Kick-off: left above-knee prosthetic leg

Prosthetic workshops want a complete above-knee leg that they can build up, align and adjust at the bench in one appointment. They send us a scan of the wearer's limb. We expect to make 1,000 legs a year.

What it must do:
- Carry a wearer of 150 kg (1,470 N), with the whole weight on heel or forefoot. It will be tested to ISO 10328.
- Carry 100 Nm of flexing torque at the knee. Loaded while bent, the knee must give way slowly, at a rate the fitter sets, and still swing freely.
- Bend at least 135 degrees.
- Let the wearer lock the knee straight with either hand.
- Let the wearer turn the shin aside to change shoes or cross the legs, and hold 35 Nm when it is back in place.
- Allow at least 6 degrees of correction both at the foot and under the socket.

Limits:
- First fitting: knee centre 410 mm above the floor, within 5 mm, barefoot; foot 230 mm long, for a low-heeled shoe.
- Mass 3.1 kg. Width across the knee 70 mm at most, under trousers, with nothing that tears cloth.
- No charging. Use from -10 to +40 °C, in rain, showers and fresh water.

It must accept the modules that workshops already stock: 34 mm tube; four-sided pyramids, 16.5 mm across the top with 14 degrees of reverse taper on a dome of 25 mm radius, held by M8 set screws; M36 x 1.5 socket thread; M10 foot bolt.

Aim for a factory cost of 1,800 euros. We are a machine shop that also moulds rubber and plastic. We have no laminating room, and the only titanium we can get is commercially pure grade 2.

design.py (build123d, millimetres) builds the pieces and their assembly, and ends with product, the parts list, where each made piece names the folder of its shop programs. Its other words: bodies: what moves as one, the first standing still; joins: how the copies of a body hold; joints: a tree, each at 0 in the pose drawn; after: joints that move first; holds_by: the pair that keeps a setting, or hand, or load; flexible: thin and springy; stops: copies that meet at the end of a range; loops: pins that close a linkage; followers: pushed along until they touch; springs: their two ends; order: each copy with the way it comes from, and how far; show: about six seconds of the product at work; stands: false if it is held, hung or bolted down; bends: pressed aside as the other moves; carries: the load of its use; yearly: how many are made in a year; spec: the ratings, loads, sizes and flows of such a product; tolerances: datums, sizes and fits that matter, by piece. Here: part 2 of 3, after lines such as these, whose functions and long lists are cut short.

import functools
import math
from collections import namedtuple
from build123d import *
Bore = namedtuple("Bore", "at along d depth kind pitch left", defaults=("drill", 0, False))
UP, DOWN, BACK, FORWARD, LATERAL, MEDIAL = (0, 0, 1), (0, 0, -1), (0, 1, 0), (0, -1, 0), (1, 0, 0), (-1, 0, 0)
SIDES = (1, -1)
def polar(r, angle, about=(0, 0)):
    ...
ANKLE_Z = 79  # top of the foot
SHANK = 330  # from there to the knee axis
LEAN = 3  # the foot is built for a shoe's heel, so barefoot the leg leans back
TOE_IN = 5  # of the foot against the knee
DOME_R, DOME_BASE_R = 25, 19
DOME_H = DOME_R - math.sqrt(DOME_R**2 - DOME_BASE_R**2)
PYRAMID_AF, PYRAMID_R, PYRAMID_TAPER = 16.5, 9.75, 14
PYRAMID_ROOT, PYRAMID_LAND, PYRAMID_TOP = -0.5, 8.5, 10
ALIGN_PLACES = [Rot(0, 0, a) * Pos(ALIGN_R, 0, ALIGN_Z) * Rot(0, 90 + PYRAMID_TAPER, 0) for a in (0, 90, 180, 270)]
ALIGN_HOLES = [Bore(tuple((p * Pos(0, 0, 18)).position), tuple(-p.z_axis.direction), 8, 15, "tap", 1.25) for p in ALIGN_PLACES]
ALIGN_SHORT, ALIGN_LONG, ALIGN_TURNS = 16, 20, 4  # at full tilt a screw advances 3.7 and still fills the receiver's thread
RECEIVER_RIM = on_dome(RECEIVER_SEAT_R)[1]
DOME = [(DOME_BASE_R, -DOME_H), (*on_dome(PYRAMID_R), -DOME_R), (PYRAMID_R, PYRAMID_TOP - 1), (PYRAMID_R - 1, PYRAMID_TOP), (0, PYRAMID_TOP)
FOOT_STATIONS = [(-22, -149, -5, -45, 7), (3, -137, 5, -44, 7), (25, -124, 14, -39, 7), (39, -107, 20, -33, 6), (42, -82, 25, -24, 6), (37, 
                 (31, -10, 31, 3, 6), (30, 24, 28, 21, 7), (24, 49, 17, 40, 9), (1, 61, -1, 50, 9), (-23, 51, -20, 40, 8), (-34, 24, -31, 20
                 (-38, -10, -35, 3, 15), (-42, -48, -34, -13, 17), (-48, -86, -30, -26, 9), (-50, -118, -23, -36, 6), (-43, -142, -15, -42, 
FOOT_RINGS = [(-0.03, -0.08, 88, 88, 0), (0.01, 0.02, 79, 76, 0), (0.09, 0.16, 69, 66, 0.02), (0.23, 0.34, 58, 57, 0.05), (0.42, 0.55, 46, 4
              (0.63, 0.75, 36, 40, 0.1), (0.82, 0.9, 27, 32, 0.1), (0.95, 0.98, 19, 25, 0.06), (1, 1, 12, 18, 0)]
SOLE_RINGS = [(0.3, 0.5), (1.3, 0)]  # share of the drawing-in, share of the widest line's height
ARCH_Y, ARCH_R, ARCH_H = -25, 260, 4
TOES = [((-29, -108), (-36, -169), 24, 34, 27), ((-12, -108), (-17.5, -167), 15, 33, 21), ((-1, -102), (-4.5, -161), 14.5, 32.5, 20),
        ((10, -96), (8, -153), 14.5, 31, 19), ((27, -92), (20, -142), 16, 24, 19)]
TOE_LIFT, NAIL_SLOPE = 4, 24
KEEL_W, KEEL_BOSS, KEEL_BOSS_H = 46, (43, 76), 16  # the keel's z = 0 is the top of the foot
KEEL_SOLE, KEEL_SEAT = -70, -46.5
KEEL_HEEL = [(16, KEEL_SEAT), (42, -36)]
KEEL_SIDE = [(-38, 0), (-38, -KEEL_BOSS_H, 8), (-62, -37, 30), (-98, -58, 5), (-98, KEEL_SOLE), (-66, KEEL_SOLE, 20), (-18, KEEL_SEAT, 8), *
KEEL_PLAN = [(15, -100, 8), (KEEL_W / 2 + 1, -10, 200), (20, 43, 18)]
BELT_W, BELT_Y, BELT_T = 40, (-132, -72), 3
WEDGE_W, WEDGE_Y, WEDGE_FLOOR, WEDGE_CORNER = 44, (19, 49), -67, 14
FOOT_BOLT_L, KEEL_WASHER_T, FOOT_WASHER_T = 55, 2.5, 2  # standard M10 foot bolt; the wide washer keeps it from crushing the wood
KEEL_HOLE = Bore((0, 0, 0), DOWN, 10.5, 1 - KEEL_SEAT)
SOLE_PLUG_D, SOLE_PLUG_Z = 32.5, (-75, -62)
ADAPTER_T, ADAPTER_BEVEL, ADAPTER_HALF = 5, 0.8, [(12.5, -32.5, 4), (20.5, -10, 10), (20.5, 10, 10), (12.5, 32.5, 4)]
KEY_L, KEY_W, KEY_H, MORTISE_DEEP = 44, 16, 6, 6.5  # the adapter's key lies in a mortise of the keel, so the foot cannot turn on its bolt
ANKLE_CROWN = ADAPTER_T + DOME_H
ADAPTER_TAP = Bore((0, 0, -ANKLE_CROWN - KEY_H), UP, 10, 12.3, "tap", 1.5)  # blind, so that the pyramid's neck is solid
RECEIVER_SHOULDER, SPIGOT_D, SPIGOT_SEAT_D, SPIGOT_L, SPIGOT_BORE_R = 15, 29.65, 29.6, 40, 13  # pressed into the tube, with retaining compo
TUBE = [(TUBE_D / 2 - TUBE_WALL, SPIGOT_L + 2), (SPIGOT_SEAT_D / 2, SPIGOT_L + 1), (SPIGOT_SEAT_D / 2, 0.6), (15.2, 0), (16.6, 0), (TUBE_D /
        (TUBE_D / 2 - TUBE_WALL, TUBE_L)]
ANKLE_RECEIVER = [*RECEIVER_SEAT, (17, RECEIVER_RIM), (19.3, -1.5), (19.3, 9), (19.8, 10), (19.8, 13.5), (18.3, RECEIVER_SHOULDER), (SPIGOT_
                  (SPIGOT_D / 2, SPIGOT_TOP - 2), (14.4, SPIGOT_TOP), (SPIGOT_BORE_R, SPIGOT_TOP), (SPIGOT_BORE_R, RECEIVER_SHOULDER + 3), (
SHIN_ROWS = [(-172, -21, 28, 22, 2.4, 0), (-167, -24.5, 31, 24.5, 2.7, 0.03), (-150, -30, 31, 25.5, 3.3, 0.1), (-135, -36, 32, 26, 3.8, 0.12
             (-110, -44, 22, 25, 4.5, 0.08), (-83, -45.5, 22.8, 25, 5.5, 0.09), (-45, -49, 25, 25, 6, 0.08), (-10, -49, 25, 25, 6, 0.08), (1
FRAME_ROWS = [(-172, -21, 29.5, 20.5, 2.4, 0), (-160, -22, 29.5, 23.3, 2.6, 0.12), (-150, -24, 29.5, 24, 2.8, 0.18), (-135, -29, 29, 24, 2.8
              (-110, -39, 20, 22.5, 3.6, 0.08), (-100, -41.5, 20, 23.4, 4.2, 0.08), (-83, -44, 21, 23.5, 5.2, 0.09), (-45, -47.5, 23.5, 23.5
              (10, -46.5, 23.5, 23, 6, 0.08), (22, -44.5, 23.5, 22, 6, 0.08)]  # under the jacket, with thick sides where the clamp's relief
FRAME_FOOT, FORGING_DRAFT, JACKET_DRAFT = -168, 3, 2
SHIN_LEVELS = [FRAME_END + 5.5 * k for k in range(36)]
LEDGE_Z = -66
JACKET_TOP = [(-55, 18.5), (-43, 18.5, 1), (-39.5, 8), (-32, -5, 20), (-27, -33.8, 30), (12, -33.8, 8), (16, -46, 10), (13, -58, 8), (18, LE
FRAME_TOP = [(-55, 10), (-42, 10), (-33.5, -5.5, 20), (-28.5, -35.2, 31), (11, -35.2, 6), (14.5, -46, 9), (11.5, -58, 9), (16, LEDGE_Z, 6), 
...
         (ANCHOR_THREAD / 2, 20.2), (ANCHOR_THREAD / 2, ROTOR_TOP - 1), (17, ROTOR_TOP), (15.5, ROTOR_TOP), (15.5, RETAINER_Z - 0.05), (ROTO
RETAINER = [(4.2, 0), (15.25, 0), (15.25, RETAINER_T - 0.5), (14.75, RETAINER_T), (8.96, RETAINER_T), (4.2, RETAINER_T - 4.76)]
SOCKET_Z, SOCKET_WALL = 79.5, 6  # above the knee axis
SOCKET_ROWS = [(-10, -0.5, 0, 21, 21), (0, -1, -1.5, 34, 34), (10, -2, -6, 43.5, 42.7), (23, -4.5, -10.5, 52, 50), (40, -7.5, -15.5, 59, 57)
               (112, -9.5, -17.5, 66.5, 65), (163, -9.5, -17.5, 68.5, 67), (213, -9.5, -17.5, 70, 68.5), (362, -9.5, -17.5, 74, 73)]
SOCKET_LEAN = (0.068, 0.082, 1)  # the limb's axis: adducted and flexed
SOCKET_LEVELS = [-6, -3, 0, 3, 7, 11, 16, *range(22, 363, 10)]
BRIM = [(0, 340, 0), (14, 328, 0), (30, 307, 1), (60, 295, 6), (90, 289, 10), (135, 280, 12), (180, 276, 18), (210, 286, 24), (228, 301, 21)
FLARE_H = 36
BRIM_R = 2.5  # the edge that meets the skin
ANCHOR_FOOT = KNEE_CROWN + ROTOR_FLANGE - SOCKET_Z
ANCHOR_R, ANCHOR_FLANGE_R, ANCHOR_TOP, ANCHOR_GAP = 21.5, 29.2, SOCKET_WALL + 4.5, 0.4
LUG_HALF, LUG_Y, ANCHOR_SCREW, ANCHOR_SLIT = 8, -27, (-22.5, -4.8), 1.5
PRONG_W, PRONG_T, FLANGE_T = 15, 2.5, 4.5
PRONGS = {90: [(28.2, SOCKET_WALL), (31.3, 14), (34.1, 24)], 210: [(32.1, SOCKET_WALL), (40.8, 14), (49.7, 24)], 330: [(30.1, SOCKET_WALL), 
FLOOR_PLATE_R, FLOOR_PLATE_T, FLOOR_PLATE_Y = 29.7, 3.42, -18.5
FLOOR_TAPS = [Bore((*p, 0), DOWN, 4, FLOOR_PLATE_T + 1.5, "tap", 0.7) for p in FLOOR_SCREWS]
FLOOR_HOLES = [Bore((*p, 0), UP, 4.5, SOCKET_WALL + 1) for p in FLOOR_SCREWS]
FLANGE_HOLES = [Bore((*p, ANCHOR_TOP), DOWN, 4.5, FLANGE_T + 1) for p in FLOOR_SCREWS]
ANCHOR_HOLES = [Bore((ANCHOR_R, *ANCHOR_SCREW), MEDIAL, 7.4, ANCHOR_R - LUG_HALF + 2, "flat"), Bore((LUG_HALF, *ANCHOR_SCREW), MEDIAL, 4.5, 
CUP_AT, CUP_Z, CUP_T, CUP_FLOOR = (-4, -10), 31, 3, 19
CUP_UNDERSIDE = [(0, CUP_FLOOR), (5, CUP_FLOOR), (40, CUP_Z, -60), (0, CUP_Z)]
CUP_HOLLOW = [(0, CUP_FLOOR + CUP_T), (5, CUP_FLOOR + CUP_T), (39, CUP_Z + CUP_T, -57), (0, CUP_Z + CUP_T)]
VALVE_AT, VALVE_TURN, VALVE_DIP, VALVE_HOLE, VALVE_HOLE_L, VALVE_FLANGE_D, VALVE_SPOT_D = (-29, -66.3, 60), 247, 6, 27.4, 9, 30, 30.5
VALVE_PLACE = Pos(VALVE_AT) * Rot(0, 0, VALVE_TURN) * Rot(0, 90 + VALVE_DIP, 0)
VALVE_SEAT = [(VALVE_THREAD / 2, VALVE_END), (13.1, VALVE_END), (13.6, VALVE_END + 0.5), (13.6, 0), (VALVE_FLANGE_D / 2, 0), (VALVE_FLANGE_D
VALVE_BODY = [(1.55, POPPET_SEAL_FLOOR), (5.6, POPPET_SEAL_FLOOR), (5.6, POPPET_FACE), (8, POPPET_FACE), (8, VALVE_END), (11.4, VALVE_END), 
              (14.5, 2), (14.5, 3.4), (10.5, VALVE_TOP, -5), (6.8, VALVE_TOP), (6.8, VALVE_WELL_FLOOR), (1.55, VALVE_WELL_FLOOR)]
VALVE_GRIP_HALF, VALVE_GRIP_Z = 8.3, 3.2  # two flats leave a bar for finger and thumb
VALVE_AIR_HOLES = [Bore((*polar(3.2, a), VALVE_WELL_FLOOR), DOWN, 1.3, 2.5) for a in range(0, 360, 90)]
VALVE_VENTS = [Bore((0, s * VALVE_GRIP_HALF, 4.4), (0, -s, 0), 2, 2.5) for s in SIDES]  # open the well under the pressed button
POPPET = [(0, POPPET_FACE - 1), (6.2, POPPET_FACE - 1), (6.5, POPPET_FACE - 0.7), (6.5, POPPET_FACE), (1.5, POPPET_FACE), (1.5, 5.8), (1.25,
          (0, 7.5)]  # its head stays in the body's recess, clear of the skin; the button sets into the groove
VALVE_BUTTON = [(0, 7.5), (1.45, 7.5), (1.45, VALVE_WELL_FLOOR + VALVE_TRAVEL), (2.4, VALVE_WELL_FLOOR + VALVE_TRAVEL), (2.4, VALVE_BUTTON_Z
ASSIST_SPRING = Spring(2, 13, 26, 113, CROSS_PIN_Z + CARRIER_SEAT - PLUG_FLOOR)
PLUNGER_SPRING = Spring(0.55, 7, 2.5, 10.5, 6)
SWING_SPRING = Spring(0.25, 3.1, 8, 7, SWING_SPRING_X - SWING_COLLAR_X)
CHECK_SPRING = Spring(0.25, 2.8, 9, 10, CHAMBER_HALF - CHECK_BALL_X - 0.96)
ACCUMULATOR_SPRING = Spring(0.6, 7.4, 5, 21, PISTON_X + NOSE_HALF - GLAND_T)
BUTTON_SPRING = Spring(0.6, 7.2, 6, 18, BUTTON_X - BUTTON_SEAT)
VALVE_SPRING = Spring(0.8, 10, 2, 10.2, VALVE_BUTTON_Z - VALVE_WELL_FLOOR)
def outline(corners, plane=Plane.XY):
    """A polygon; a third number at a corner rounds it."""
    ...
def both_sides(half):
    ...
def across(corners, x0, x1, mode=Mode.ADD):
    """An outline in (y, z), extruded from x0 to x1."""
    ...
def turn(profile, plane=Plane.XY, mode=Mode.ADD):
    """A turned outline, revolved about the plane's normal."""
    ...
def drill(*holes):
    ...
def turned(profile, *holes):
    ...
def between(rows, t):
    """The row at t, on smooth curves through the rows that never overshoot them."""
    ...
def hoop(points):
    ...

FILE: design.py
# ======== Foot

ANKLE_FACE = Pos(0, 0, ANKLE_Z) * Rot(-LEAN, 0, 0)


def foot_ring(front, heel, z_front, z_heel, fall):
    y_toe, y_heel = FOOT_STATIONS[0][1], max(s[1] for s in FOOT_STATIONS)
    points = []
    for x, y, x_top, y_top, _ in FOOT_STATIONS:
        back = (y - y_toe) / (y_heel - y_toe)
        share = front + (heel - front) * back
        across_share = max(share, heel * 0.9)
        x_ring = x_top + (x - x_top) * across_share
        points.append(Vector(x_ring, y_top + (y - y_top) * share, z_front + (z_heel - z_front) * back - fall * x_ring * (1 - back)))
    return points


def toe(root, tip, width, z_root, z_nail):
    length, height = math.dist(root, tip), z_nail - TOE_LIFT
    nose = 0.55 * width
    rows = [(0, z_root, 1.15), (0.45 * length, 0.55 * z_root + 0.45 * z_nail + 1, 1.02), (length - nose - 8, z_nail + 2.5, 0.98), (length - nose, z_nail, 1)]
    place = Pos(*root) * Rot(0, 0, math.degrees(math.atan2(tip[1] - root[1], tip[0] - root[0])))
    with BuildPart() as digit:
        for k in range(8):
            top, swell = between(rows, k * (length - nose) / 7)
            with BuildSketch(Plane.YZ.offset(k * (length - nose) / 7)):
                with Locations((0, (top + TOE_LIFT) / 2)):
                    Ellipse(swell * width / 2, max(top - TOE_LIFT, swell * width + 0.2) / 2)
        for angle in (25, 48, 66, 80):  # the round tip
            size, ahead = polar(1, angle)
            with BuildSketch(Plane.YZ.offset(length - nose + nose * ahead)):
                with Locations((0, TOE_LIFT + height / 2 - 0.5 * ahead)):
                    Ellipse(size * width / 2, size * max(height, width + 0.2) / 2)
        loft()
        with Locations(Pos(length - nose, 0, z_nail + 0.3) * Rot(0, NAIL_SLOPE, 0)):
            with Locations((0.15 * width, 0, -0.9)):
                Cylinder(0.36 * width, 5, align=(Align.CENTER, Align.CENTER, Align.MIN), mode=Mode.SUBTRACT)  # the nail
    return place * digit.part


@functools.cache
def foot_form():
    rings = [foot_ring(*row) for row in FOOT_RINGS]
    widest = rings[-1]
    inward = [Vector(UP).cross(b - a).normalized() for a, b in zip(widest[-1:] + widest[:-1], widest[1:] + widest[:1])]
    for share, rise in SOLE_RINGS:
        rings.append([Vector(p.X, p.Y, p.Z * rise - 0.5) + way * share * s[4] for p, way, s in zip(widest, inward, FOOT_STATIONS)])
    with BuildPart() as foot:
        add(Solid.make_loft([hoop(ring[9:] + ring[:9]) for ring in rings]))
        split(bisect_by=Plane(ANKLE_FACE), keep=Keep.BOTTOM)
        split(bisect_by=Plane.XY, keep=Keep.TOP)
        with Locations((0, ARCH_Y, ARCH_H - ARCH_R)):
            Cylinder(ARCH_R, 120, rotation=(0, 90, 0), mode=Mode.SUBTRACT)
        for sizes in TOES:
            add(toe(*sizes))
    return foot.part


def adapter_key(z):
    with BuildSketch(Plane.XY.offset(z)) as sketch:
        SlotOverall(KEY_L, KEY_W, rotation=90)
    return sketch.sketch


def make_keel():
    with BuildPart() as keel:
        across(KEEL_SIDE, -KEEL_W / 2, KEEL_W / 2)
        with BuildSketch():
            Rectangle(2 * KEEL_W, 2 * KEEL_BOSS[1])
            SlotOverall(KEEL_BOSS[1] - 1, KEEL_BOSS[0] - 1, rotation=90, mode=Mode.SUBTRACT)
        extrude(amount=-KEEL_BOSS_H, mode=Mode.SUBTRACT)
        extrude(outline(both_sides(KEEL_PLAN)), KEEL_SOLE - 1, dir=UP, mode=Mode.INTERSECT)
        extrude(adapter_key(0), -MORTISE_DEEP, mode=Mode.SUBTRACT)
        drill(KEEL_HOLE)
    return keel.part


def make_toe_belt():
    with BuildPart() as belt:
        with BuildSketch(Plane.XY.offset(KEEL_SOLE - BELT_T)):
            with Locations((-8, sum(BELT_Y) / 2)):
                RectangleRounded(BELT_W, BELT_Y[1] - BELT_Y[0], 14)
        extrude(amount=BELT_T)
    return belt.part


def make_heel_wedge():
    (y0, z0), (y1, z1) = KEEL_HEEL
    with BuildPart() as wedge:
        with BuildSketch(Plane.XY.offset(WEDGE_FLOOR)):
            with Locations((0, sum(WEDGE_Y) / 2)):
                RectangleRounded(WEDGE_W, WEDGE_Y[1] - WEDGE_Y[0], WEDGE_CORNER)
        extrude(amount=-WEDGE_FLOOR)
        split(bisect_by=Plane((0, y0, z0), z_dir=(0, z0 - z1, y1 - y0)), keep=Keep.BOTTOM)
    return wedge.part


def bolt_well():
    return turned([(0, -ANKLE_Z - 5), (SOLE_PLUG_D / 2 + 0.2, -ANKLE_Z - 5), (SOLE_PLUG_D / 2 - 0.8, KEEL_SEAT), (0, KEEL_SEAT)])


def make_foot_shell():
    with BuildPart() as shell:
        add(foot_form())
        for inner in (make_keel(), make_toe_belt(), make_heel_wedge(), bolt_well()):
            add(ANKLE_FACE * inner, mode=Mode.SUBTRACT)
    return shell.part.solids().sort_by(SortBy.VOLUME)[-1]


def make_sole_plug():
    return turned([(0, SOLE_PLUG_Z[0]), (SOLE_PLUG_D / 2 + 0.7, SOLE_PLUG_Z[0]), (SOLE_PLUG_D / 2, SOLE_PLUG_Z[1]), (0, SOLE_PLUG_Z[1])])


def pyramid_faces():
    root = PYRAMID_AF / 2 - (PYRAMID_LAND - PYRAMID_ROOT) * math.tan(math.radians(PYRAMID_TAPER))
    cut = [(root, PYRAMID_ROOT), (PYRAMID_AF, PYRAMID_ROOT), (PYRAMID_AF, PYRAMID_TOP), (PYRAMID_AF / 2, PYRAMID_TOP), (PYRAMID_AF / 2, PYRAMID_LAND)]
    for angle in range(0, 360, 90):
        extrude(outline(cut, Plane.XZ.rotated((0, 0, angle))), PYRAMID_AF, both=True, mode=Mode.SUBTRACT)


def make_foot_adapter():
    with BuildPart() as adapter:
        extrude(outline(both_sides(ADAPTER_HALF), Plane.XY.offset(-ANKLE_CROWN)), ADAPTER_T, dir=UP)
        chamfer(adapter.edges().group_by(Axis.Z)[-1], ADAPTER_BEVEL)
        extrude(adapter_key(-ANKLE_CROWN), -KEY_H)
        turn([(0, -DOME_H), *DOME])
        pyramid_faces()
        drill(ADAPTER_TAP)
    return adapter.part


# ======== Tube adapter

def make_ankle_receiver():
    return turned(ANKLE_RECEIVER, *ALIGN_HOLES)


def make_tube():
    return turned(TUBE)


# ======== Knee: frame

def shin_ring(rows, z, draft):
    front, rear, half, fullness, narrowing = between(rows, z)
    points = []
    for k in range(40):
        c, s = polar(1, 9 * k + 90)
        r = (abs(c)**fullness + abs(s)**fullness)**(-1 / fullness)
        x = half * r * c * (1 - narrowing * min(r * s, 0)**2)
        points.append((x, (front + rear) / 2 + ((rear - front) / 2 - abs(x) * math.tan(math.radians(draft))) * r * s, z))
    return hoop(points)


@functools.cache
def shin_form():
    return Solid.make_loft([shin_ring(SHIN_ROWS, z, JACKET_DRAFT) for z in SHIN_LEVELS])


@functools.cache
def frame_form():
    return Solid.make_loft([shin_ring(FRAME_ROWS, z, FORGING_DRAFT) for z in SHIN_LEVELS])


@functools.cache
def lands():
    with BuildPart() as raised:
        for land in (LONG_LAND, NAME_LAND, PIVOT_LAND):
            extrude(outline(land, Plane.YZ.offset(LAND_TOP)), LAND_TOP - LAND_ROOT, dir=MEDIAL, taper=-FORGING_DRAFT)
        with BuildSketch(Plane.YZ.offset(LAND_TOP)):
            with Locations(PIVOT):
                Circle(PIVOT_LAND_R)
        extrude(amount=LAND_TOP - LAND_ROOT, dir=MEDIAL, taper=-FORGING_DRAFT)
        mirror(about=Plane.YZ)
        extrude(outline(FRONT_LAND, Plane.XZ.offset(-FRONT_LAND_Y)), 10, dir=FORWARD)
        with BuildSketch(Plane.XZ.offset(-REAR_LAND_Y)):
            with Locations((0, REAR_LAND_Z)):
                Circle(REAR_LAND_R)
        extrude(amount=10, dir=BACK)
    return raised.part


@functools.cache
def frame_core():
    with BuildPart() as core:
        add(frame_form())
        split(bisect_by=Plane.XY.offset(FRAME_FOOT), keep=Keep.TOP)
        across(FRAME_TOP, -30, 30, Mode.SUBTRACT)
    return core.part


@functools.cache
def frame_well():
    """The room for the rocker and the adjusters, open to the top and the rear."""
    with BuildPart() as well:
        extrude(outline(both_sides(WELL_HALF), Plane.XY.offset(LEDGE_Z)), 120, dir=UP)
        extrude(outline(both_sides([(NOSE_ROOM, NOSE_ROOM_Z, POCKET_R), (NOSE_ROOM, LEDGE_Z + 120)]), Plane.XZ.offset(-FRONT_WALL_Y)), 20, dir=BACK)
    return well.part


def frame_forged():
    with BuildPart() as frame:
        add(shin_form())
        add(lands(), mode=Mode.INTERSECT)
        add(frame_core())
    return frame.part


def rod_slot():
    with BuildSketch(Plane.XY.offset(ROD_SLOT_Z)) as slot:
        Rectangle(2 * (ROD_ROOM - POCKET_R), ROD_SLOT_W)
        with Locations([(s * (ROD_ROOM - POCKET_R - 0.5), 0) for s in SIDES]):
            RectangleRounded(2 * POCKET_R + 1, ROD_SWING_W, POCKET_R)
    return slot.sketch


def bumper_outline(plane, grip=0):
    with BuildSketch(plane) as sketch:
        SlotOverall(BUMPER_L + grip, BUMPER_W + grip)
    return sketch.sketch


def make_frame():
    with BuildPart() as frame:
        add(frame_forged())
        add(frame_well(), mode=Mode.SUBTRACT)
        extrude(rod_slot(), LEDGE_Z - ROD_SLOT_Z, mode=Mode.SUBTRACT)
        extrude(outline(both_sides(FRONT_POCKET), Plane.XY.offset(FRONT_POCKET_Z)), LEDGE_Z - FRONT_POCKET_Z, dir=UP, mode=Mode.SUBTRACT)
        extrude(bumper_outline(STOP_SEAT), BUMPER_SEAT, mode=Mode.SUBTRACT)
        drill(TUBE_BORE, PLUG_TAP, SPRING_WELL, PIVOT_PILOT, PIVOT_HOLE, PIVOT_DRIFT_HOLE, *CLAMP_HOLES, *RELIEF_HOLES.values(), *PLATE_SCREW_HOLES, *LIGHTENING)
        with Locations((0, 0, RELIEF_Z)):
            Box(SLIT_W, 40, 30, align=(Align.CENTER, Align.MIN, Align.MAX), mode=Mode.SUBTRACT)  # the clamp's slit
        with Locations((0, RELIEF_Y, RELIEF_Z)):
            Box(60, 40, SLIT_W, align=(Align.CENTER, Align.MIN, Align.CENTER), mode=Mode.SUBTRACT)  # frees the clamp's jaws
        with Locations((CLAMP_SEAT_X, *CLAMP_SCREW)):
            Box(20, 20, CLAMP_HEAD_HOLE.d, align=(Align.MIN, Align.MIN, Align.CENTER), mode=Mode.SUBTRACT)  # under the jacket the screw's seat is open to the rear, with no thin lip
    return frame.part


@functools.cache
def jacket_form():
    with BuildPart() as form:
        add(shin_form())
        across(JACKET_TOP, -30, 30, Mode.SUBTRACT)
    return form.part


@functools.cache
def jacket_openings():
    with BuildPart() as openings:
        with BuildSketch(Plane.YZ.offset(CLAMP_SEAT_X)):
            with Locations((RELIEF_Y + 10, RELIEF_Z)):
                SlotOverall(40, 2 * SLIT_W)  # over the clamp's relief cut
        extrude(amount=25)
        mirror(about=Plane.YZ)
        with BuildSketch(Plane.YZ.offset(CLAMP_SEAT_X)):
            with Locations((CLAMP_SCREW[0] - 4, CLAMP_SCREW[1])):
                SlotOverall(CLAMP_HEAD_HOLE.d + 9, CLAMP_HEAD_HOLE.d + 1)  # for the key
        extrude(amount=25)
    return openings.part


def make_jacket():
    with BuildPart() as jacket:
        add(jacket_form())
        for room in (lands(), jacket_openings(), frame_well(), frame_core()):
            add(room, mode=Mode.SUBTRACT)
        drill(JACKET_MOUTH)
    return jacket.part


def make_rocker_pin():
    return turned(ROCKER_PIN)


def make_bumper():
    with BuildPart() as bumper:
        extrude(bumper_outline(Plane.XY, PEG_GRIP), BUMPER_H, taper=2)
        fillet(bumper.edges().group_by(Axis.Z)[-1], 0.5)
    return bumper.part


def make_adjuster_plate():
    with BuildPart() as plate:
        extrude(outline(both_sides(PLATE_HALF)), PLATE_T, dir=DOWN)
        drill(*PLATE_HOLES)
    return plate.part


def make_adjuster_bridge():
    with BuildPart() as bridge:
        turn(BRIDGE)
        extrude(outline(both_sides(BRIDGE_HALF)), STUD_TOP, dir=UP, mode=Mode.INTERSECT)
        drill(*BRIDGE_HOLES)
    return bridge.part


def make_rocker_post():
    return turned(STOP_POST)


def make_damping_screw():
    return turned(DAMPING_SCREW, *ring_holes(DAMPING_RING_Z))


def make_threshold_nut():
    return turned(THRESHOLD_NUT, *ring_holes(NUT_T / 2))


def make_threshold_sleeve():
    return turned(SLEEVE)


def peg(at, d, length, grip=PEG_GRIP):
    r = (d + grip) / 2
    turn([(0, 0), (r, 0), (r, length - 0.4), (r - 0.3, length), (0, length)], Plane(at, z_dir=DOWN))


def nail_room():
    """Under the rear cap's lip."""
    with BuildPart() as room:
        with BuildSketch():
            with Locations((0, 18)):
                RectangleRounded(9, 7, 2)
        extrude(amount=NAIL_GAP)
    return room.part


def make_rear_cap():
    with BuildPart() as cap:
        for z, wall in ((0, REAR_CAP_WALL + 0.4), (REAR_CAP_H, REAR_CAP_WALL - 0.3)):
            with BuildSketch(Plane.XY.offset(z)):
                SlotArc(Edge.make_three_point_arc((-REAR_CAP_HALF, 7), (0, 12.5), (REAR_CAP_HALF, 7)), wall)
        loft()
        with BuildSketch():
            add(outline(both_sides([(REAR_CAP_HALF, 7), (19, 10, 2), (19, 17.8, 5), (8, 20, 20)])))
            with Locations((0, -13.5)):
                Circle(26, mode=Mode.SUBTRACT)
            with Locations((0, 21)):
                RectangleRounded(10, 8, 2, mode=Mode.SUBTRACT)  # for a fingernail
        extrude(amount=REAR_CAP_WALL)
        add(nail_room(), mode=Mode.SUBTRACT)
        for hole in REAR_CAP_PEGS:
            peg(hole.at, hole.d, hole.depth - 0.5, SERVICE_GRIP)
    return cap.part


# ======== Knee: hydraulic unit

def oil_grooves(side, ways):
    with BuildSketch(Plane.YZ.offset(side * CHAMBER_HALF)) as sketch:
        for way in ways:
            for a, b in zip(way, way[1:]):
                SlotCenterPoint(((a[0] + b[0]) / 2, (a[1] + b[1]) / 2), b, OIL_GROOVE_W)
    return sketch.sketch


def abutment_groove():
    width, deep = ABUTMENT_GROOVE
    with BuildSketch(on_axis(0, ABUTMENT_ANGLE)) as sketch:
        with Locations((HUB_R + deep, 0)):
            RectangleRounded(2 * width, width, 1.7, align=(Align.MAX, Align.CENTER))
    return sketch.sketch


PAWL_PLANE = Plane(Pos(0, *LOCK) * Rot(PAWL_SLOPE, 0, 0) * Pos(0, 0, -TONGUE_T / 2))


def rocker_body():
    """The rocker before its drilled holes."""
    with BuildPart() as rocker:
        with BuildSketch(Plane.YZ):
            Circle(DRUM_R)
            with Locations(SWING):
                Circle(SWING_BOSS_R)
        extrude(amount=DRUM_HALF, both=True)
        with BuildSketch(Plane.YZ) as nose:
            Circle(DRUM_R)
            add(outline(ROCKER_SIDE))
            fillet([v for v in nose.vertices() if abs(v.Y) > 1 and math.isclose(math.hypot(v.X, v.Y), DRUM_R)], CHAMBER_CORNER)
        extrude(amount=NOSE_HALF, both=True)
        with BuildSketch(Plane.YZ) as chamber:
            Circle(CHAMBER_R)
            split(bisect_by=Plane.XZ.offset(-CHAMBER_FLOOR), keep=Keep.BOTTOM)
            fillet(chamber.vertices().group_by(Axis.Y)[0], CHAMBER_CORNER)
            Circle(HUB_R)
        extrude(amount=DRUM_HALF, both=True, mode=Mode.SUBTRACT)
        for s in SIDES:
            turn(COVER_SEAT, Plane((0, 0, 0), z_dir=(s, 0, 0)), Mode.SUBTRACT)
            across([(ROD_GAP_Y[0], 0), (ROD_GAP_Y[0], -35), (ROD_GAP_Y[1], -35), (ROD_GAP_Y[1], 0)], s * (CHAMBER_HALF + COVER_T), s * DRUM_HALF, Mode.SUBTRACT)
    return rocker.part

def make_rocker():
    with BuildPart() as rocker:
        add(rocker_body())
        for x0, x1 in DRUM_GROOVES:
            with BuildSketch(Plane.YZ.offset(x0)):
                SlotArc(Edge.make_circle(GROOVE_R + GROOVE_CUTTER_R, Plane.XY, *GROOVE_SPAN), 2 * GROOVE_CUTTER_R)
            extrude(amount=x1 - x0, mode=Mode.SUBTRACT)
        for s in SIDES:
            extrude(oil_grooves(s, OIL_GROOVES[s]), OIL_GROOVE_DEEP, dir=(-s, 0, 0), mode=Mode.SUBTRACT)
            across([*STOP_PAD, (STOP_PAD[1][0], SHELF_Z - 1)], s * STOP_PAD_X, s * NOSE_HALF, Mode.SUBTRACT)
            turn(SWING_LEAD, Plane((0, *SWING), z_dir=(s, 0, 0)), Mode.SUBTRACT)
        extrude(oil_grooves(1, BLEED), BLEED_DEEP, dir=MEDIAL, mode=Mode.SUBTRACT)
        extrude(outline(both_sides([(NOTCH_HALF, 0), (NOTCH_HALF, NOTCH_L, NOTCH_CORNER)]), PAWL_PLANE), 8, dir=PAWL_PLANE.z_dir, mode=Mode.SUBTRACT)  # the lock's notch
        extrude(abutment_groove(), CHAMBER_HALF, both=True, mode=Mode.SUBTRACT)
        extrude(bumper_outline(Plane(BUMPER_PLACE)), BUMPER_SEAT, mode=Mode.SUBTRACT)
        drill(*ROCKER_BORES)
        with Locations((0, 0, PLUNGER_LEAD_Z)):
            Sphere(PLUNGER_LEAD_D / 2, mode=Mode.SUBTRACT)
    return rocker.part


def make_chamber_cover():
    return turned(CHAMBER_COVER, *COVER_PIN_HOLES)


def make_hub_seal():
    return turned(HUB_SEAL)


def make_abutment_seal():
    with BuildPart() as cord:
        Cylinder(ABUTMENT_CORD / 2, ABUTMENT_CORD_L)
    return cord.part


def spline_flanks(radii, grip=0):
    """Three points of each involute flank, in turn round the axle."""
    pitch_r, pressure = SPLINE_MODULE * SPLINE_TEETH / 2, math.radians(SPLINE_ANGLE)

    def half_tooth(r):
        roll = math.acos(min(pitch_r * math.cos(pressure) / r, 1))
        return math.degrees((math.pi * SPLINE_MODULE / 2 - grip) / (2 * pitch_r) + math.tan(pressure) - pressure - math.tan(roll) + roll)

    return [[polar(r, 360 * k / SPLINE_TEETH - s * half_tooth(r)) for r in (radii[0], pitch_r, radii[1])[::s]] for k in range(SPLINE_TEETH) for s in SIDES]


def spline(plane, radii, grip=0):
    flanks = spline_flanks(radii, grip)
    with BuildSketch(plane) as sketch:
        with BuildLine():
            for flank, following in zip(flanks, flanks[1:] + flanks[:1]):
                ThreePointArc(*flank)
                Line(flank[-1], following[0])
        make_face()
    return sketch.sketch


def make_vane_shaft():
    with BuildPart() as shaft:
        with BuildSketch() as section:
            Circle(HUB_R - RADIAL_GAP)
            Rectangle(CHAMBER_R + 1, VANE_T, align=(Align.MIN, Align.CENTER))
            fillet([v for v in section.vertices() if 0 < v.X < HUB_R], VANE_ROOT)
        extrude(amount=VANE_SHAFT_HALF, both=True)
        turn(VANE_BLANK, Plane.XY.rotated((0, 0, 180)), Mode.INTERSECT)
        with Locations((VANE_TIP, VANE_SEAL_Y, 0)):
            Box(2 * VANE_SEAL_DEEP, VANE_SEAL_T, 2 * CHAMBER_HALF, mode=Mode.SUBTRACT)  # the seal's groove over the tip
        with BuildSketch(Plane.XY.offset(VANE_FLANK), Plane.XY.offset(-VANE_FLANK)):
            SlotCenterPoint((VANE_TIP, VANE_SEAL_Y), (VANE_SEAL_FROM, VANE_SEAL_Y), VANE_SEAL_T)  # and down both sides, to the hub seals
        extrude(amount=VANE_SEAL_DEEP, both=True, mode=Mode.SUBTRACT)
        extrude(spline(Plane.XY, HUB_TEETH, SPLINE_GRIP), VANE_SHAFT_HALF, both=True, mode=Mode.SUBTRACT)
    return shaft.part


def make_vane_seal():
    width, height = VANE_SEAL_SECTION
    floor, flank = VANE_TIP - VANE_SEAL_DEEP, VANE_FLANK - VANE_SEAL_DEEP
    with BuildPart() as seal:
        extrude(outline(both_sides([(flank, floor), (flank, VANE_SEAL_FROM), (flank + height, VANE_SEAL_FROM), (flank + height, floor + height)])), width / 2, both=True)
        with Locations([(s * (flank + height / 2), VANE_SEAL_FROM) for s in SIDES]):
            Cylinder(VANE_SEAL_T / 2 + 0.05, height, rotation=(0, 90, 0))  # beads that plug the groove's ends
    return seal.part


def make_axle():
    with BuildPart() as axle:
        extrude(spline(Plane.XY, (AXLE_TEETH[0], HUB_TEETH[1])), AXLE_HALF, both=True)
        turn(AXLE, mode=Mode.INTERSECT)
    return axle.part


def make_swing_seat():
    with BuildPart() as seat:
        turn(SWING_SEAT)
        with Locations((0, 0, SEAT_X)):
            Box(8, SEAT_SLOT[0], 2 * SEAT_SLOT[1], mode=Mode.SUBTRACT)
    return seat.part


def make_swing_pin():
    return turned(SWING_PIN)


def make_swing_screw():
    with BuildPart() as screw:
        turn(SWING_SCREW)
        with Locations((0, 0, SWING_HEAD_X)):
            Box(8, DRIVER_SLOT[0], 2 * DRIVER_SLOT[1], mode=Mode.SUBTRACT)
    return screw.part


def make_feed_spool():
    return turned(FEED_SPOOL)


def make_accumulator_piston():
    return turned(PISTON)


def make_stance_plunger():
    return turned(PLUNGER)


def make_plunger_gland():
    with BuildPart() as gland:
        turn(GLAND)
        Box(12, GLAND_SLOT[0], 2 * GLAND_SLOT[1], mode=Mode.SUBTRACT)
    return gland.part


# ======== Knee: extension assist

def make_assist_rod():
    with BuildPart() as rod:
        with BuildSketch() as flat:
            Rectangle(ROD_L, ROD_W, align=(Align.MIN, Align.CENTER))
            with Locations((0, 0), (ROD_L, 0)):
                Circle(ROD_EYE_R)
            fillet([v for v in flat.vertices() if abs(abs(v.Y) - ROD_W / 2) < 0.01], ROD_W)
        extrude(amount=ROD_T)
        drill(*ROD_HOLES)
    return rod.part


def make_crank_pin():
    return turned(CRANK_PIN)


def make_cross_pin():
    return turned(CROSS_PIN)


def make_spring_carrier():
    return turned(CARRIER, CARRIER_HOLE)


def make_spring_plug():
    return turned(SPRING_PLUG, *PLUG_PIN_HOLES)


# ======== Knee: yoke, lock and caps

def cap_outline(gap, plane):
    """A side cap seen from outside, its notch toward +x."""
    with BuildSketch(plane) as sketch:
        Circle(CAP_R + gap)
        with Locations((SWING_R, 0)):
            Circle(CAP_NOTCH_R - gap, mode=Mode.SUBTRACT)
        fillet([v for v in sketch.vertices() if abs(v.Y) > 1], 2 + gap)
    return sketch.sketch


def access_outline(grip, plane):
    """The notch in a cheek through which a swing valve is reached."""
    with BuildSketch(plane) as sketch:
        with Locations((SWING_R, 0)):
            Circle(ACCESS_D / 2 + grip)
            Rectangle(ACCESS_D, ACCESS_MOUTH, align=(Align.MIN, Align.CENTER))
    return sketch.sketch


def on_axis(x, angle, side=1):
    """On the knee axis: local z points out of that side, local x stands at the angle from +y."""
    return Plane((x, 0, 0), x_dir=(0, *polar(1, angle)), z_dir=(side, 0, 0))


def yoke_body():
    """The yoke's outside, before the fork is opened."""
    with BuildPart() as yoke:
        across(YOKE_SIDE, -YOKE_HALF, YOKE_HALF)
        for s in SIDES:
            turn([*SHOULDER, (SHOULDER[1][0], YOKE_HALF)], on_axis(0, -90, s), Mode.SUBTRACT)
        turn([*CROWN, (CROWN[1][0], YOKE_TOP)], Plane((0, PYRAMID_Y, 0), x_dir=BACK), Mode.SUBTRACT)
        shoulders = yoke.faces().filter_by(GeomType.CONE).sort_by(Axis.X)
        fillet([edge for face in (shoulders[0], shoulders[-1]) for edge in face.edges() if edge.bounding_box().min.Z > CHIN_Z - 0.1], SHOULDER_BLEND)
        turn([(0, -CHEEK_OUT), (CHEEK_R - CHEEK_EDGE, -CHEEK_OUT), (CHEEK_R, CHEEK_EDGE - CHEEK_OUT, -CHEEK_EDGE), (CHEEK_R, CHEEK_OUT - CHEEK_EDGE),
              (CHEEK_R - CHEEK_EDGE, CHEEK_OUT, -CHEEK_EDGE), (0, CHEEK_OUT)], on_axis(0, 120))
        for s in SIDES:
            extrude(cap_outline(CAP_GAP, on_axis(s * CLIP_X, SWING_ANGLE, s)), CHEEK_OUT - CLIP_X, mode=Mode.SUBTRACT)
            extrude(access_outline(0, on_axis(s * (CHEEK_IN - 1), SWING_ANGLE, s)), CHEEK_OUT, mode=Mode.SUBTRACT)
    return yoke.part


def make_yoke():
    with BuildPart() as yoke:
        add(yoke_body())
        with Locations((0, 0, CHIN_Z)):
            Box(2 * CHEEK_IN, 100, 60, align=(Align.CENTER, Align.CENTER, Align.MAX), mode=Mode.SUBTRACT)
        extrude(outline(both_sides([(CHEEK_IN, CHIN_Y, POCKET_R), (CHEEK_IN, 40)])), ROOF_Z, dir=UP, mode=Mode.SUBTRACT)
        extrude(outline(both_sides([(CHEEK_IN, LIP_Y, FORK_CORNER), (CHEEK_IN, 40)])), YOKE_TOP, dir=UP, mode=Mode.SUBTRACT)
        extrude(outline(both_sides([(TONGUE_ROOM, PYRAMID_Y), (TONGUE_ROOM, 20)])), TONGUE_ROOF, dir=UP, mode=Mode.SUBTRACT)
        drill(PYRAMID_TAP, *PYRAMID_KEY_HOLES, *YOKE_HOLES, *DETENT_TAPS, *GUARD_HOLES)
        extrude(spline(on_axis(0, VANE_ANGLE), HUB_TEETH, SPLINE_GRIP), CHEEK_OUT, both=True, mode=Mode.SUBTRACT)
    return yoke.part


def make_knee_pyramid():
    with BuildPart() as pyramid:
        turn(KNEE_PYRAMID)
        pyramid_faces()
        with BuildSketch(Plane.XY.offset(-DOME_H)):
            with Locations(PYRAMID_NOTCHES):
                Circle(PYRAMID_KEY_D / 2 + 0.02)
        extrude(amount=-PYRAMID_STEM, mode=Mode.SUBTRACT)
    return pyramid.part


def make_side_cap():
    with BuildPart() as cap:
        turn(CAP_OUTSIDE + CAP_INSIDE)
        extrude(cap_outline(-0.1, Plane.XY), 5, mode=Mode.INTERSECT)
        for angle in CAP_PEG_ANGLES:
            peg((*polar(CAP_PEG_R, angle), 1.5), CAP_PEG_D, CAP_PEG_L + 1.5)
    return cap.part


def make_valve_cap():
    rim = CHEEK_R + VALVE_CAP_LIP
    with BuildPart() as cap:
        extrude(access_outline(SERVICE_GRIP / 2, Plane.XY), -VALVE_CAP_T)
        turn([(0, -VALVE_CAP_T), (rim, -VALVE_CAP_T), (rim, -CHEEK_EDGE), (rim - CHEEK_EDGE, 0, -CHEEK_EDGE), (0, 0)], Plane.XY.rotated((0, 0, 180)), Mode.INTERSECT)
    return cap.part


def make_front_guard():
    with BuildPart() as guard:
        extrude(outline(both_sides(GUARD_HALF)), GUARD_T, dir=UP)
        fillet(guard.edges().group_by(Axis.Z)[-1], 1.2)
        for place in GUARD_PEGS:
            peg((*place, 0), GUARD_HOLES[0].d, 3)
    return guard.part


def make_lock_shaft():
    with BuildPart() as shaft:
        turn(LOCK_SHAFT, Plane.YZ)
        with Locations([(s * (LEVER_X + 2), 0, t * (LOCK_FLATS / 2 + 1)) for s in SIDES for t in SIDES]):
            Box(4, LOCK_D, 2, mode=Mode.SUBTRACT)  # flats for the levers
        drill(PAWL_PIN, *LOCK_SHAFT_TAPS)
    return shaft.part


def make_lock_pawl():
    with BuildPart() as pawl:
        with BuildSketch(Plane.YZ):
            Circle(PAWL_HUB_R)
            add(outline([(0, -3), (RIDGE[0] - 1.3, RIDGE[1] - 2.6), RIDGE, (RIDGE[0] - 0.65, RIDGE[1] + 1.3), (0, 4)]))  # the ridge passes the detent balls, and stays under the pyramid's stem
        extrude(amount=PAWL_HALF, both=True)
        with BuildSketch(Plane.YZ):
            Rectangle(PAWL_L, TONGUE_T, PAWL_SLOPE, align=(Align.MIN, Align.CENTER))
        extrude(amount=TONGUE_HALF, both=True)
        drill(Bore((PAWL_HALF, 0, 0), MEDIAL, LOCK_D, 2 * PAWL_HALF + 1, "ream"), PAWL_PIN)
    return pawl.part


def make_lock_lever():
    with BuildPart() as lever:
        with BuildSketch():
            Circle(LEVER_HUB_R)
            add(outline(LEVER_ARM[::-1]))
        extrude(amount=LEVER_T)
        with BuildSketch():
            Circle(LOCK_D / 2 + 0.05)
            Rectangle(2 * LOCK_D, LOCK_FLATS + 0.1, mode=Mode.INTERSECT)
        extrude(amount=LEVER_T, mode=Mode.SUBTRACT)
    return lever.part


# ======== Turntable

def tooth_way(z):
    """The tooth's slot, with its inner corners relieved for the cutter."""
    width, relief = TOOTH_W + 0.1, 1.25
    with BuildSketch(Plane.XY.offset(z)) as sketch:
        with Locations((BUTTON_TRAVEL + TOOTH_T - TOOTH_R + 0.03, 0)):
            Rectangle(10, width, align=(Align.MAX, Align.CENTER))
            with Locations([(0, s * (width / 2 - relief)) for s in SIDES]):
                Circle(relief)
    return sketch.sketch


def make_turntable_base():
    with BuildPart() as base:
        turn(TABLE_BASE, Plane.XY.rotated((0, 0, 45)))
        drill(POST_TAP, *ALIGN_HOLES)
        extrude(tooth_way(TOOTH_FLOOR), TABLE_LAND - TOOTH_FLOOR, mode=Mode.SUBTRACT)
    return base.part


def housing_form():
    with BuildPart() as form:
        for reach, width, height, drop in HOUSING_NOSE:
            with BuildSketch(Plane.YZ.offset(-reach)):
                with Locations((0, BUTTON_Z + drop)):
                    Ellipse(width / 2 + 0.01, height / 2)
        loft()
        turn([(0, RECEIVER_RIM), *HOUSING_OUTSIDE, (0, HOUSING_OUTSIDE[-1][1])])
    return form.part


BUTTON_AXIS = Plane((0, 0, BUTTON_Z), x_dir=UP, z_dir=MEDIAL)
BUTTON_ROOM = [(0, 20), (2.6, 20), (2.7, BUTTON_SEAT), (4, BUTTON_SEAT), (4.3, 50), (0, 50)]


def housing_pockets():
    with BuildPart() as pockets:
        extrude(outline(HOUSING_POCKET, Plane.XY.offset(HOUSING_POCKET_Z)), HOUSING_POCKET_Z, dir=DOWN, taper=-1)
        mirror(about=Plane.XZ)
    return pockets.part


def housing_moulding():
    with BuildPart() as housing:
        add(housing_form())
        turn([(0, HOUSING_INSIDE[0][1]), *HOUSING_INSIDE, (0, RECEIVER_RIM)], mode=Mode.SUBTRACT)
        turn(BUTTON_ROOM, BUTTON_AXIS, Mode.SUBTRACT)
        add(housing_pockets(), mode=Mode.SUBTRACT)
    return housing.part


def make_turntable_housing():
    with BuildPart() as housing:
        add(housing_moulding())
        drill(*HOUSING_HOLES)
    return housing.part


def make_turntable_rotor():
    with BuildPart() as rotor:
        turn(ROTOR)
        extrude(tooth_way(TABLE_DECK), ROTOR_SEAT - TABLE_DECK, mode=Mode.SUBTRACT)  # the one locked position
    return rotor.part


def make_turntable_retainer():
    return turned(RETAINER)


def make_turntable_bolt():
    return turned(LOCK_BOLT)


def make_turntable_tooth():
    with BuildPart() as tooth:
        with BuildSketch(Plane.XY.offset(TOOTH_R)):
            with Locations(((TOOTH_FLOOR + ROTOR_SEAT) / 2 - BUTTON_Z, 0)):
                RectangleRounded(ROTOR_SEAT - TOOTH_FLOOR - 0.2, TOOTH_W, 0.3)
        extrude(amount=-TOOTH_T)
        drill(TOOTH_TAP)
    return tooth.part


def make_turntable_button():
    return turned(BUTTON)


# ======== Socket

def brim(angle):
    """Height and flare of the brim."""
    return between([(a + lap, *sizes) for lap in (-360, 0, 360) for a, *sizes in BRIM], angle % 360)


def socket_point(angle, z):
    x, y, half_width, half_depth = between(SOCKET_ROWS, z)
    height, flare = brim(angle)
    t = min(max((z - height + FLARE_H) / (1.6 * FLARE_H), 0), 1)
    flare *= 1.4 * t**3 * (10 - 15 * t + 6 * t * t)
    c, s = polar(1, angle)
    return Vector(x + (half_width + flare) * c, y + (half_depth + flare) * s) + Vector(SOCKET_LEAN) * z


def socket_ring(z, inset, level):
    points = []
    for angle in range(120, 480, 10):
        normal = (socket_point(angle + 1, z) - socket_point(angle - 1, z)).cross(socket_point(angle, z + 1) - socket_point(angle, z - 1)).normalized()
        if level:
            normal = Vector(normal.X, normal.Y, 0) / (1 - normal.Z**2)
        points.append(socket_point(angle, z) - normal * inset)
    return hoop(points)


@functools.cache
def socket_form(inset=0):
    """The socket as one solid with an untrimmed brim; with the wall as inset, the model of the limb."""
    with BuildPart() as form:
        add(Solid.make_loft([socket_ring(z, inset, level=z in (SOCKET_LEVELS[0], SOCKET_LEVELS[-1])) for z in SOCKET_LEVELS]))
        split(bisect_by=Plane.XY.offset(inset), keep=Keep.TOP)
    return form.part


def brim_face():
    x, y, _ = (socket_point(0, 240) + socket_point(180, 240)) / 2
    inner, outer = (hoop([(*polar(r, a, (x, y)), brim(a)[0]) for a in range(150, 510, 6)]) for r in (50, 120))
    return Face.make_surface_from_curves(inner.edge(), outer.edge())


def anchor_outline(gap, z):
    with BuildSketch(Plane.XY.offset(z)) as sketch:
        Circle(ANCHOR_R + gap)
        RectangleRounded(2 * (LUG_HALF + gap), gap - LUG_Y, 2.2 + gap, align=(Align.CENTER, Align.MAX))
    return sketch.sketch


def make_socket():
    with BuildPart() as socket:
        add(socket_form())
        add(Solid.extrude(brim_face(), (0, 0, 100)), mode=Mode.SUBTRACT)
        add(socket_form(SOCKET_WALL), mode=Mode.SUBTRACT)
        inside = socket.faces().sort_by(SortBy.AREA)[-2]
        fillet([edge for edge in inside.edges() if edge.center().Z > SOCKET_ROWS[-2][0]], BRIM_R)
        fillet(socket.faces().filter_by(Plane.XY).sort_by(Axis.Z)[0].edges(), SOCKET_WALL)
        extrude(anchor_outline(ANCHOR_GAP, SOCKET_WALL / 2), SOCKET_WALL, dir=SOCKET_LEAN, both=True, mode=Mode.SUBTRACT)
        turn([(0, -VALVE_HOLE_L), (VALVE_HOLE / 2, -VALVE_HOLE_L), (VALVE_HOLE / 2, 0), (VALVE_SPOT_D / 2, 0), (VALVE_SPOT_D / 2, 5), (0, 5)], Plane(VALVE_PLACE), Mode.SUBTRACT)
        drill(*FLOOR_HOLES)
    return socket.part


def prong_top(angle):
    """A prong's inner face, from its tip to the ring."""
    (r0, z0), (r1, z1), (r2, z2) = PRONGS[angle]
    return [(r2 - 1.2 * PRONG_T, z2), (r1 - PRONG_T, z1 + PRONG_T), (r0 - 0.7, ANCHOR_TOP), (ANCHOR_R - 3, ANCHOR_TOP)]


def anchor_casting(bore):
    with BuildPart() as anchor:
        extrude(anchor_outline(0, ANCHOR_FOOT), ANCHOR_TOP - ANCHOR_FOOT)
        with BuildSketch(Plane.XY.offset(ANCHOR_TOP)):
            Circle(ANCHOR_FLANGE_R)
        extrude(amount=-FLANGE_T)
        for angle, underside in PRONGS.items():
            extrude(outline([(ANCHOR_R - 3, underside[0][1]), *underside, *prong_top(angle)], Plane.XZ.rotated((0, 0, angle))), PRONG_W / 2, both=True)
        Cylinder(bore / 2, 40, mode=Mode.SUBTRACT)
    return anchor.part


def make_anchor():
    with BuildPart() as anchor:
        add(anchor_casting(ANCHOR_THREAD))
        Box(ANCHOR_SLIT, 40, 40, align=(Align.CENTER, Align.MAX, Align.CENTER), mode=Mode.SUBTRACT)
        drill(*ANCHOR_HOLES, *FLANGE_HOLES)
    return anchor.part


def make_floor_plate():
    with BuildPart() as plate:
        with BuildSketch() as flat:
            Circle(FLOOR_PLATE_R)
            Circle(ANCHOR_R + ANCHOR_GAP / 2, mode=Mode.SUBTRACT)
            split(bisect_by=Plane.XZ.offset(-FLOOR_PLATE_Y), keep=Keep.BOTTOM)
            fillet(flat.vertices().group_by(Axis.Y)[0], 1)
        extrude(amount=-FLOOR_PLATE_T)
        drill(*FLOOR_TAPS)
    return plate.part


def make_distal_cup():
    with BuildPart() as cup:
        add(Solid.make_loft([socket_ring(z, SOCKET_WALL + 0.15, level=True) for z in (CUP_Z, CUP_Z + CUP_T)], ruled=True))
        turn(CUP_UNDERSIDE, Plane((*CUP_AT, 0)))
        turn(CUP_HOLLOW, Plane((*CUP_AT, 0)), Mode.SUBTRACT)
    return cup.part


def make_valve_seat():
    return turned(VALVE_SEAT)

def make_valve_body():
    with BuildPart() as body:
        turn(VALVE_BODY)
        with Locations([(0, s * (VALVE_GRIP_HALF + 5), VALVE_GRIP_Z + 5) for s in SIDES]):
            Box(VALVE_FLANGE_D, 10, 10, mode=Mode.SUBTRACT)
        drill(*VALVE_AIR_HOLES, *VALVE_VENTS)
    return body.part


def make_valve_poppet():
    return turned(POPPET)


def make_valve_button():
    return turned(VALVE_BUTTON)


# ======== Bought parts

def key_socket(af, top, depth):
    with BuildSketch(Plane.XY.offset(top)) as sketch:
        RegularPolygon(af / 2, 6, major_radius=False)
    extrude(sketch.sketch, -depth, mode=Mode.SUBTRACT)


def screw(d, length, head, key, key_depth):
    with BuildPart() as part:
        turn([(0, -length), (d / 2 - min(0.12 * d, 0.6), -length), (d / 2, min(0.12 * d, 0.6) - length), *head])
        key_socket(key, head[-1][1], key_depth)
    return part.part


def make_cap_screw(d, length):
    head, key = {3: (5.5, 2.5), 4: (7, 3), 5: (8.5, 4), 10: (16, 8)}[d]
    return screw(d, length, [(d / 2, 0), (head / 2, 0), (head / 2, 0.9 * d), (head / 2 - 0.09 * d, d), (0, d)], key, 0.55 * d)


def make_set_screw(d, length):
    return screw(d, length, [(d / 2, 0), (0, 0)], d / 2, min(0.39 * length, 4.7))


def make_lever_screw():
    return screw(3, 6, [(1.5, 0), (2.85, 0), (2.85, 0.25), (1.3, 1.65, -3), (0, 1.65)], 2, 1)


def make_retainer_screw():
    return screw(8, 16, [(4, -4.96), (8.96, 0), (0, 0)], 5, 3.5)


def make_sleeve(bore, outside, length):
    return turned([(bore / 2, 0), (outside / 2, 0), (outside / 2, length), (bore / 2, length)])


def make_flanged_bush(bore, outside, length, flange):
    wall = (outside - bore) / 2
    return turned([(bore / 2, wall - length), (outside / 2 - 0.2, wall - length), (outside / 2, wall - length + 0.6), (outside / 2, 0), (flange / 2, 0), (flange / 2, wall),
                   (bore / 2 + 0.9 * wall, wall), (bore / 2, 0.1 * wall, -0.9 * wall)])


def make_dowel(d, length):
    return turned([(0, 0), (0.4 * d, 0), (d / 2, d / 10), (d / 2, length - d / 10), (0.4 * d, length), (0, length)])


def make_spring_pin(d, length):
    with BuildPart() as pin:
        add(make_dowel(d, length))
        Cylinder(0.3 * d, 2 * length, mode=Mode.SUBTRACT)
        Box(0.1 * d, d, 2 * length, align=(Align.CENTER, Align.MIN, Align.CENTER), mode=Mode.SUBTRACT)
    return pin.part


def make_ball(d):
    with BuildPart() as ball:
        Sphere(d / 2)
    return ball.part


def make_o_ring(bore, cord):
    with BuildPart() as ring:
        Torus((bore + cord) / 2, cord / 2)
    return ring.part


def make_circlip():
    inner, lug, gap = 5.75, 3.3, 3.3
    with BuildPart() as ring:
        with BuildSketch():
            with Locations((0, 0.35)):
                Circle(inner + 1.45)
            Rectangle(gap + 2 * lug, inner + lug, align=(Align.CENTER, Align.MAX))
            Circle(inner + lug - 0.1, mode=Mode.INTERSECT)
            Circle(inner, mode=Mode.SUBTRACT)
            Rectangle(gap, 2 * inner, align=(Align.CENTER, Align.MAX), mode=Mode.SUBTRACT)
            with Locations([(s * lug, -6.5) for s in SIDES]):
                Circle(0.85, mode=Mode.SUBTRACT)  # for the pliers
        extrude(amount=1)
    return ring.part


def make_detent_body():
    with BuildPart() as body:
        turn([(0, -DETENT_L), (1.7, -DETENT_L), (2, 0.3 - DETENT_L), (2, -0.3), (1.7, 0), (1.23, 0), (1.23, -0.15), (1.3, -0.15), (1.3, -5.5), (0, -5.5)])
        with Locations((0, 0, -DETENT_L)):
            Box(8, 0.6, 1.4, mode=Mode.SUBTRACT)
    return body.part


# ======== Coil springs, as fitted

def coil(spring):
    return make_sleeve(spring.outer - 2 * spring.wire, spring.outer, spring.fitted)


def make_assist_spring():
    return coil(ASSIST_SPRING)


def make_plunger_spring():
    return coil(PLUNGER_SPRING)


def make_swing_spring():
    return coil(SWING_SPRING)


def make_check_spring():
    return coil(CHECK_SPRING)


def make_accumulator_spring():
    return coil(ACCUMULATOR_SPRING)


def make_button_spring():
    return coil(BUTTON_SPRING)


def make_valve_spring():
    return coil(VALVE_SPRING)


# ======== Places

FOOT = Rot(0, 0, -TOE_IN)
KEEL = FOOT * ANKLE_FACE
ANKLE = KEEL * Pos(0, 0, ANKLE_CROWN)
KNEE = KEEL * Rot(0, 0, TOE_IN) * Pos(0, 0, SHANK)
PLATE = KNEE * Pos(0, 0, LEDGE_Z + PLATE_T)
SHELF = KNEE * Pos(0, 0, SHELF_Z)
VANE = KNEE * on_axis(0, VANE_ANGLE).location
TABLE = KNEE * Pos(0, PYRAMID_Y, KNEE_CROWN)
BOLT = TABLE * BUTTON_AXIS.location
SOCKET = KNEE * Pos(0, PYRAMID_Y, SOCKET_Z)
VALVE = SOCKET * VALVE_PLACE
ROD_ANGLE = math.degrees(math.atan2(CRANK[1] - CROSS_PIN_Z, CRANK[0]))


def facing(point, direction, frame=KNEE):
    return frame * Plane(point, z_dir=direction).location


def sideways(side, x, place):
    """x out from the knee's middle on that side, at (y, z), facing outward."""
    return facing((side * x, *place), (side, 0, 0))


if __name__ == "__main__":
    short_screw, long_screw = make_set_screw(8, ALIGN_SHORT), make_set_screw(8, ALIGN_LONG)
    plate_screw, bumper, pivot_bush, oil_plug = make_cap_screw(3, 10), make_bumper(), make_flanged_bush(8, 10, 9.5, 15), make_set_screw(4, PLUG_L)
    cover, cover_seal, hub_seal, hub_ring, knee_bush = make_chamber_cover(), make_o_ring(42, 1.5), make_hub_seal(), make_o_ring(21, 1), make_sleeve(18, 20, KNEE_BUSH_L)
    check_ball, check_spring, gland, post = make_ball(CHECK_BALL), make_check_spring(), make_plunger_gland(), make_rocker_post()
    swing_seat, swing_pin, swing_spring, swing_screw = make_swing_seat(), make_swing_pin(), make_swing_spring(), make_swing_screw()
    screw_ring, swing_dowel, pyramid_key, floor_screw = make_o_ring(3.5, 1.2), make_dowel(SWING_DOWEL_D, SWING_DOWEL_L), make_dowel(PYRAMID_KEY_D, PYRAMID_KEY_L), make_cap_screw(4, 14)
    rod, crank_pin, circlip, side_cap, valve_cap = make_assist_rod(), make_crank_pin(), make_circlip(), make_side_cap(), make_valve_cap()
    rod_bush = make_sleeve(ROD_BUSH_BORE, ROD_BUSH_D, ROD_BUSH_L)
    lever, lever_washer, lever_screw, detent, detent_ball = make_lock_lever(), make_sleeve(3.2, 7, 0.5), make_lever_screw(), make_detent_body(), make_ball(2.5)
    assembly = Compound(children=[
        FOOT * make_foot_shell(),  # Foot shell-1
        KEEL * make_keel(),  # Keel-1
        KEEL * make_toe_belt(),  # Toe belt-1
        KEEL * make_heel_wedge(),  # Heel wedge-1
        KEEL * make_sole_plug(),  # Sole plug-1
        ANKLE * make_foot_adapter(),  # Foot adapter-1
        facing((0, 0, KEEL_SEAT), DOWN, KEEL) * make_sleeve(10.5, 30, KEEL_WASHER_T),  # Keel washer-1
        facing((0, 0, KEEL_SEAT - KEEL_WASHER_T), DOWN, KEEL) * make_sleeve(10.5, 20, FOOT_WASHER_T),  # Foot washer-1
        facing((0, 0, KEEL_SEAT - KEEL_WASHER_T - FOOT_WASHER_T), DOWN, KEEL) * make_cap_screw(10, FOOT_BOLT_L),  # Foot bolt-1
        ANKLE * make_ankle_receiver(),  # Ankle receiver-1
        *[ANKLE * p * Pos(0, 0, ALIGN_LONG) * long_screw for p in ALIGN_PLACES[:2]],  # Long alignment screw
        *[ANKLE * p * Pos(0, 0, ALIGN_SHORT) * short_screw for p in ALIGN_PLACES[2:]],  # Alignment screw
        ANKLE * Pos(0, 0, RECEIVER_SHOULDER) * make_tube(),  # Tube-1
        KNEE * make_frame(),  # Frame-1
        KNEE * make_jacket(),  # Jacket-1
        sideways(1, CLAMP_SEAT_X, CLAMP_SCREW) * make_cap_screw(5, 16),  # Clamp screw-1
        sideways(1, ROCKER_PIN_END - ROCKER_PIN_L / 2, PIVOT) * make_rocker_pin(),  # Rocker pin-1
        KNEE * STOP_SEAT.location * bumper,  # Rocker stop-1
        PLATE * make_adjuster_plate(),  # Adjuster plate-1
        *[facing((0, s * PLATE_SCREW_Y, SPRING_ROOF_Z), DOWN) * plate_screw for s in SIDES],  # Plate screw
        *[PLATE * Pos(hole.at) * post for hole in STOP_POST_HOLES],  # Rocker post
        PLATE * make_damping_screw(),  # Damping screw-1
        PLATE * Pos(0, 0, FRICTION_RING_Z) * screw_ring,  # Friction ring-1
        PLATE * make_adjuster_bridge(),  # Adjuster bridge-1
        PLATE * Pos(0, 0, NUT_Z) * make_threshold_nut(),  # Threshold nut-1
        PLATE * Pos(0, 0, NUT_Z + SLEEVE_SEAT) * make_threshold_sleeve(),  # Threshold sleeve-1
        PLATE * make_rear_cap(),  # Rear cap-1
        KNEE * make_rocker(),  # Rocker-1
        *[sideways(s, NOSE_HALF, PIVOT) * pivot_bush for s in SIDES],  # Pivot bush
        KNEE * BUMPER_PLACE * bumper,  # Extension bumper-1
        *[sideways(s, CHAMBER_HALF, (0, 0)) * cover for s in SIDES],  # Chamber cover
        *[sideways(s, CHAMBER_HALF + COVER_SEAL_Z, (0, 0)) * cover_seal for s in SIDES],  # Cover seal
        *[sideways(s, VANE_FLANK, (0, 0)) * hub_seal for s in SIDES],  # Hub seal
        *[sideways(s, CHAMBER_HALF + HUB_RING_Z, (0, 0)) * hub_ring for s in SIDES],  # Hub seal ring
        sideways(1, 0, polar(HUB_R + (ABUTMENT_GROOVE[1] - RADIAL_GAP) / 2, ABUTMENT_ANGLE)) * make_abutment_seal(),  # Abutment seal-1
        *[sideways(s, CHAMBER_HALF + KNEE_BUSH_Z, (0, 0)) * knee_bush for s in SIDES],  # Knee bush
        *[sideways(s, CHECK_BALL_X, p) * check_ball for s, p in CHECK_VALVES],  # Check ball
        *[sideways(s, CHAMBER_HALF - CHECK_SPRING.fitted, p) * check_spring for s, p in CHECK_VALVES],  # Check spring
        sideways(1, 0, SWING) * make_ball(SWING_BALL),  # Swing ball-1
        *[sideways(s, 0, SWING) * swing_seat for s in SIDES],  # Swing seat
        *[sideways(s, 0, SWING) * swing_pin for s in SIDES],  # Swing pin
        *[sideways(s, SWING_COLLAR_X, SWING) * swing_spring for s in SIDES],  # Swing spring
        *[sideways(s, 0, SWING) * swing_screw for s in SIDES],  # Swing screw
        *[sideways(s, SWING_SEAL_X, SWING) * screw_ring for s in SIDES],  # Swing seal
        *[facing(hole.at, BACK) * swing_dowel for hole in ROCKER_HOLES["swing dowel"]],  # Swing dowel
        SHELF * Pos(0, 0, PLUNGER_SEAL_Z) * make_o_ring(2.4, 1),  # Stem seal-1
        SHELF * make_stance_plunger(),  # Stance plunger-1
        SHELF * Pos(0, 0, GLAND_T + 1) * make_plunger_spring(),  # Plunger spring-1
        SHELF * gland,  # Plunger gland-1
        sideways(1, PISTON_X, ACCUMULATOR) * make_accumulator_piston(),  # Accumulator piston-1
        sideways(1, PISTON_X + PISTON_SEAL_Z, ACCUMULATOR) * make_o_ring(6.3, 1),  # Piston seal-1
        sideways(-1, -PISTON_X, ACCUMULATOR) * make_accumulator_spring(),  # Accumulator spring-1
        sideways(1, -NOSE_HALF, ACCUMULATOR) * gland,  # Plunger gland-2
        KNEE * Pos(FEED) * make_feed_spool(),  # Feed spool-1
        *[facing(p.at, -Vector(p.along)) * oil_plug for p in OIL_PLUGS],  # Oil plug
        facing(FILLER.at, UP) * make_set_screw(3, 3),  # Filler plug-1
        VANE * make_vane_shaft(),  # Vane shaft-1
        VANE * Pos(0, VANE_SEAL_Y) * Plane.ZX.location * make_vane_seal(),  # Vane seal-1
        VANE * make_axle(),  # Axle-1
        *[sideways(s, CLIP_X, (0, 0)) * circlip for s in SIDES],  # Circlip
        KNEE * make_yoke(),  # Yoke-1
        TABLE * make_knee_pyramid(),  # Knee pyramid-1
        KNEE * Pos(PYRAMID_TAP.at) * make_sleeve(PYRAMID_THREAD + 0.2, 2 * DOME_BASE_R, PYRAMID_SHIM),  # Pyramid shim-1
        *[facing(hole.at, DOWN) * pyramid_key for hole in PYRAMID_KEY_HOLES],  # Pyramid key
        KNEE * GUARD.location * make_front_guard(),  # Front guard-1
        *[KNEE * on_axis(s * CLIP_X, SWING_ANGLE, s).location * side_cap for s in SIDES],  # Side cap
        *[KNEE * on_axis(s * CHEEK_OUT, SWING_ANGLE, s).location * valve_cap for s in SIDES],  # Valve cap
        *[sideways(s, 0, CRANK) * crank_pin for s in SIDES],  # Crank pin
        *[KNEE * Pos(0, 0, CROSS_PIN_Z) * on_axis(s * ROD_X, ROD_ANGLE, s).location * rod for s in SIDES],  # Assist rod
        *[sideways(s, ROD_X, CRANK) * rod_bush for s in SIDES],  # Rod bush
        sideways(1, 0, (0, CROSS_PIN_Z)) * make_cross_pin(),  # Cross pin-1
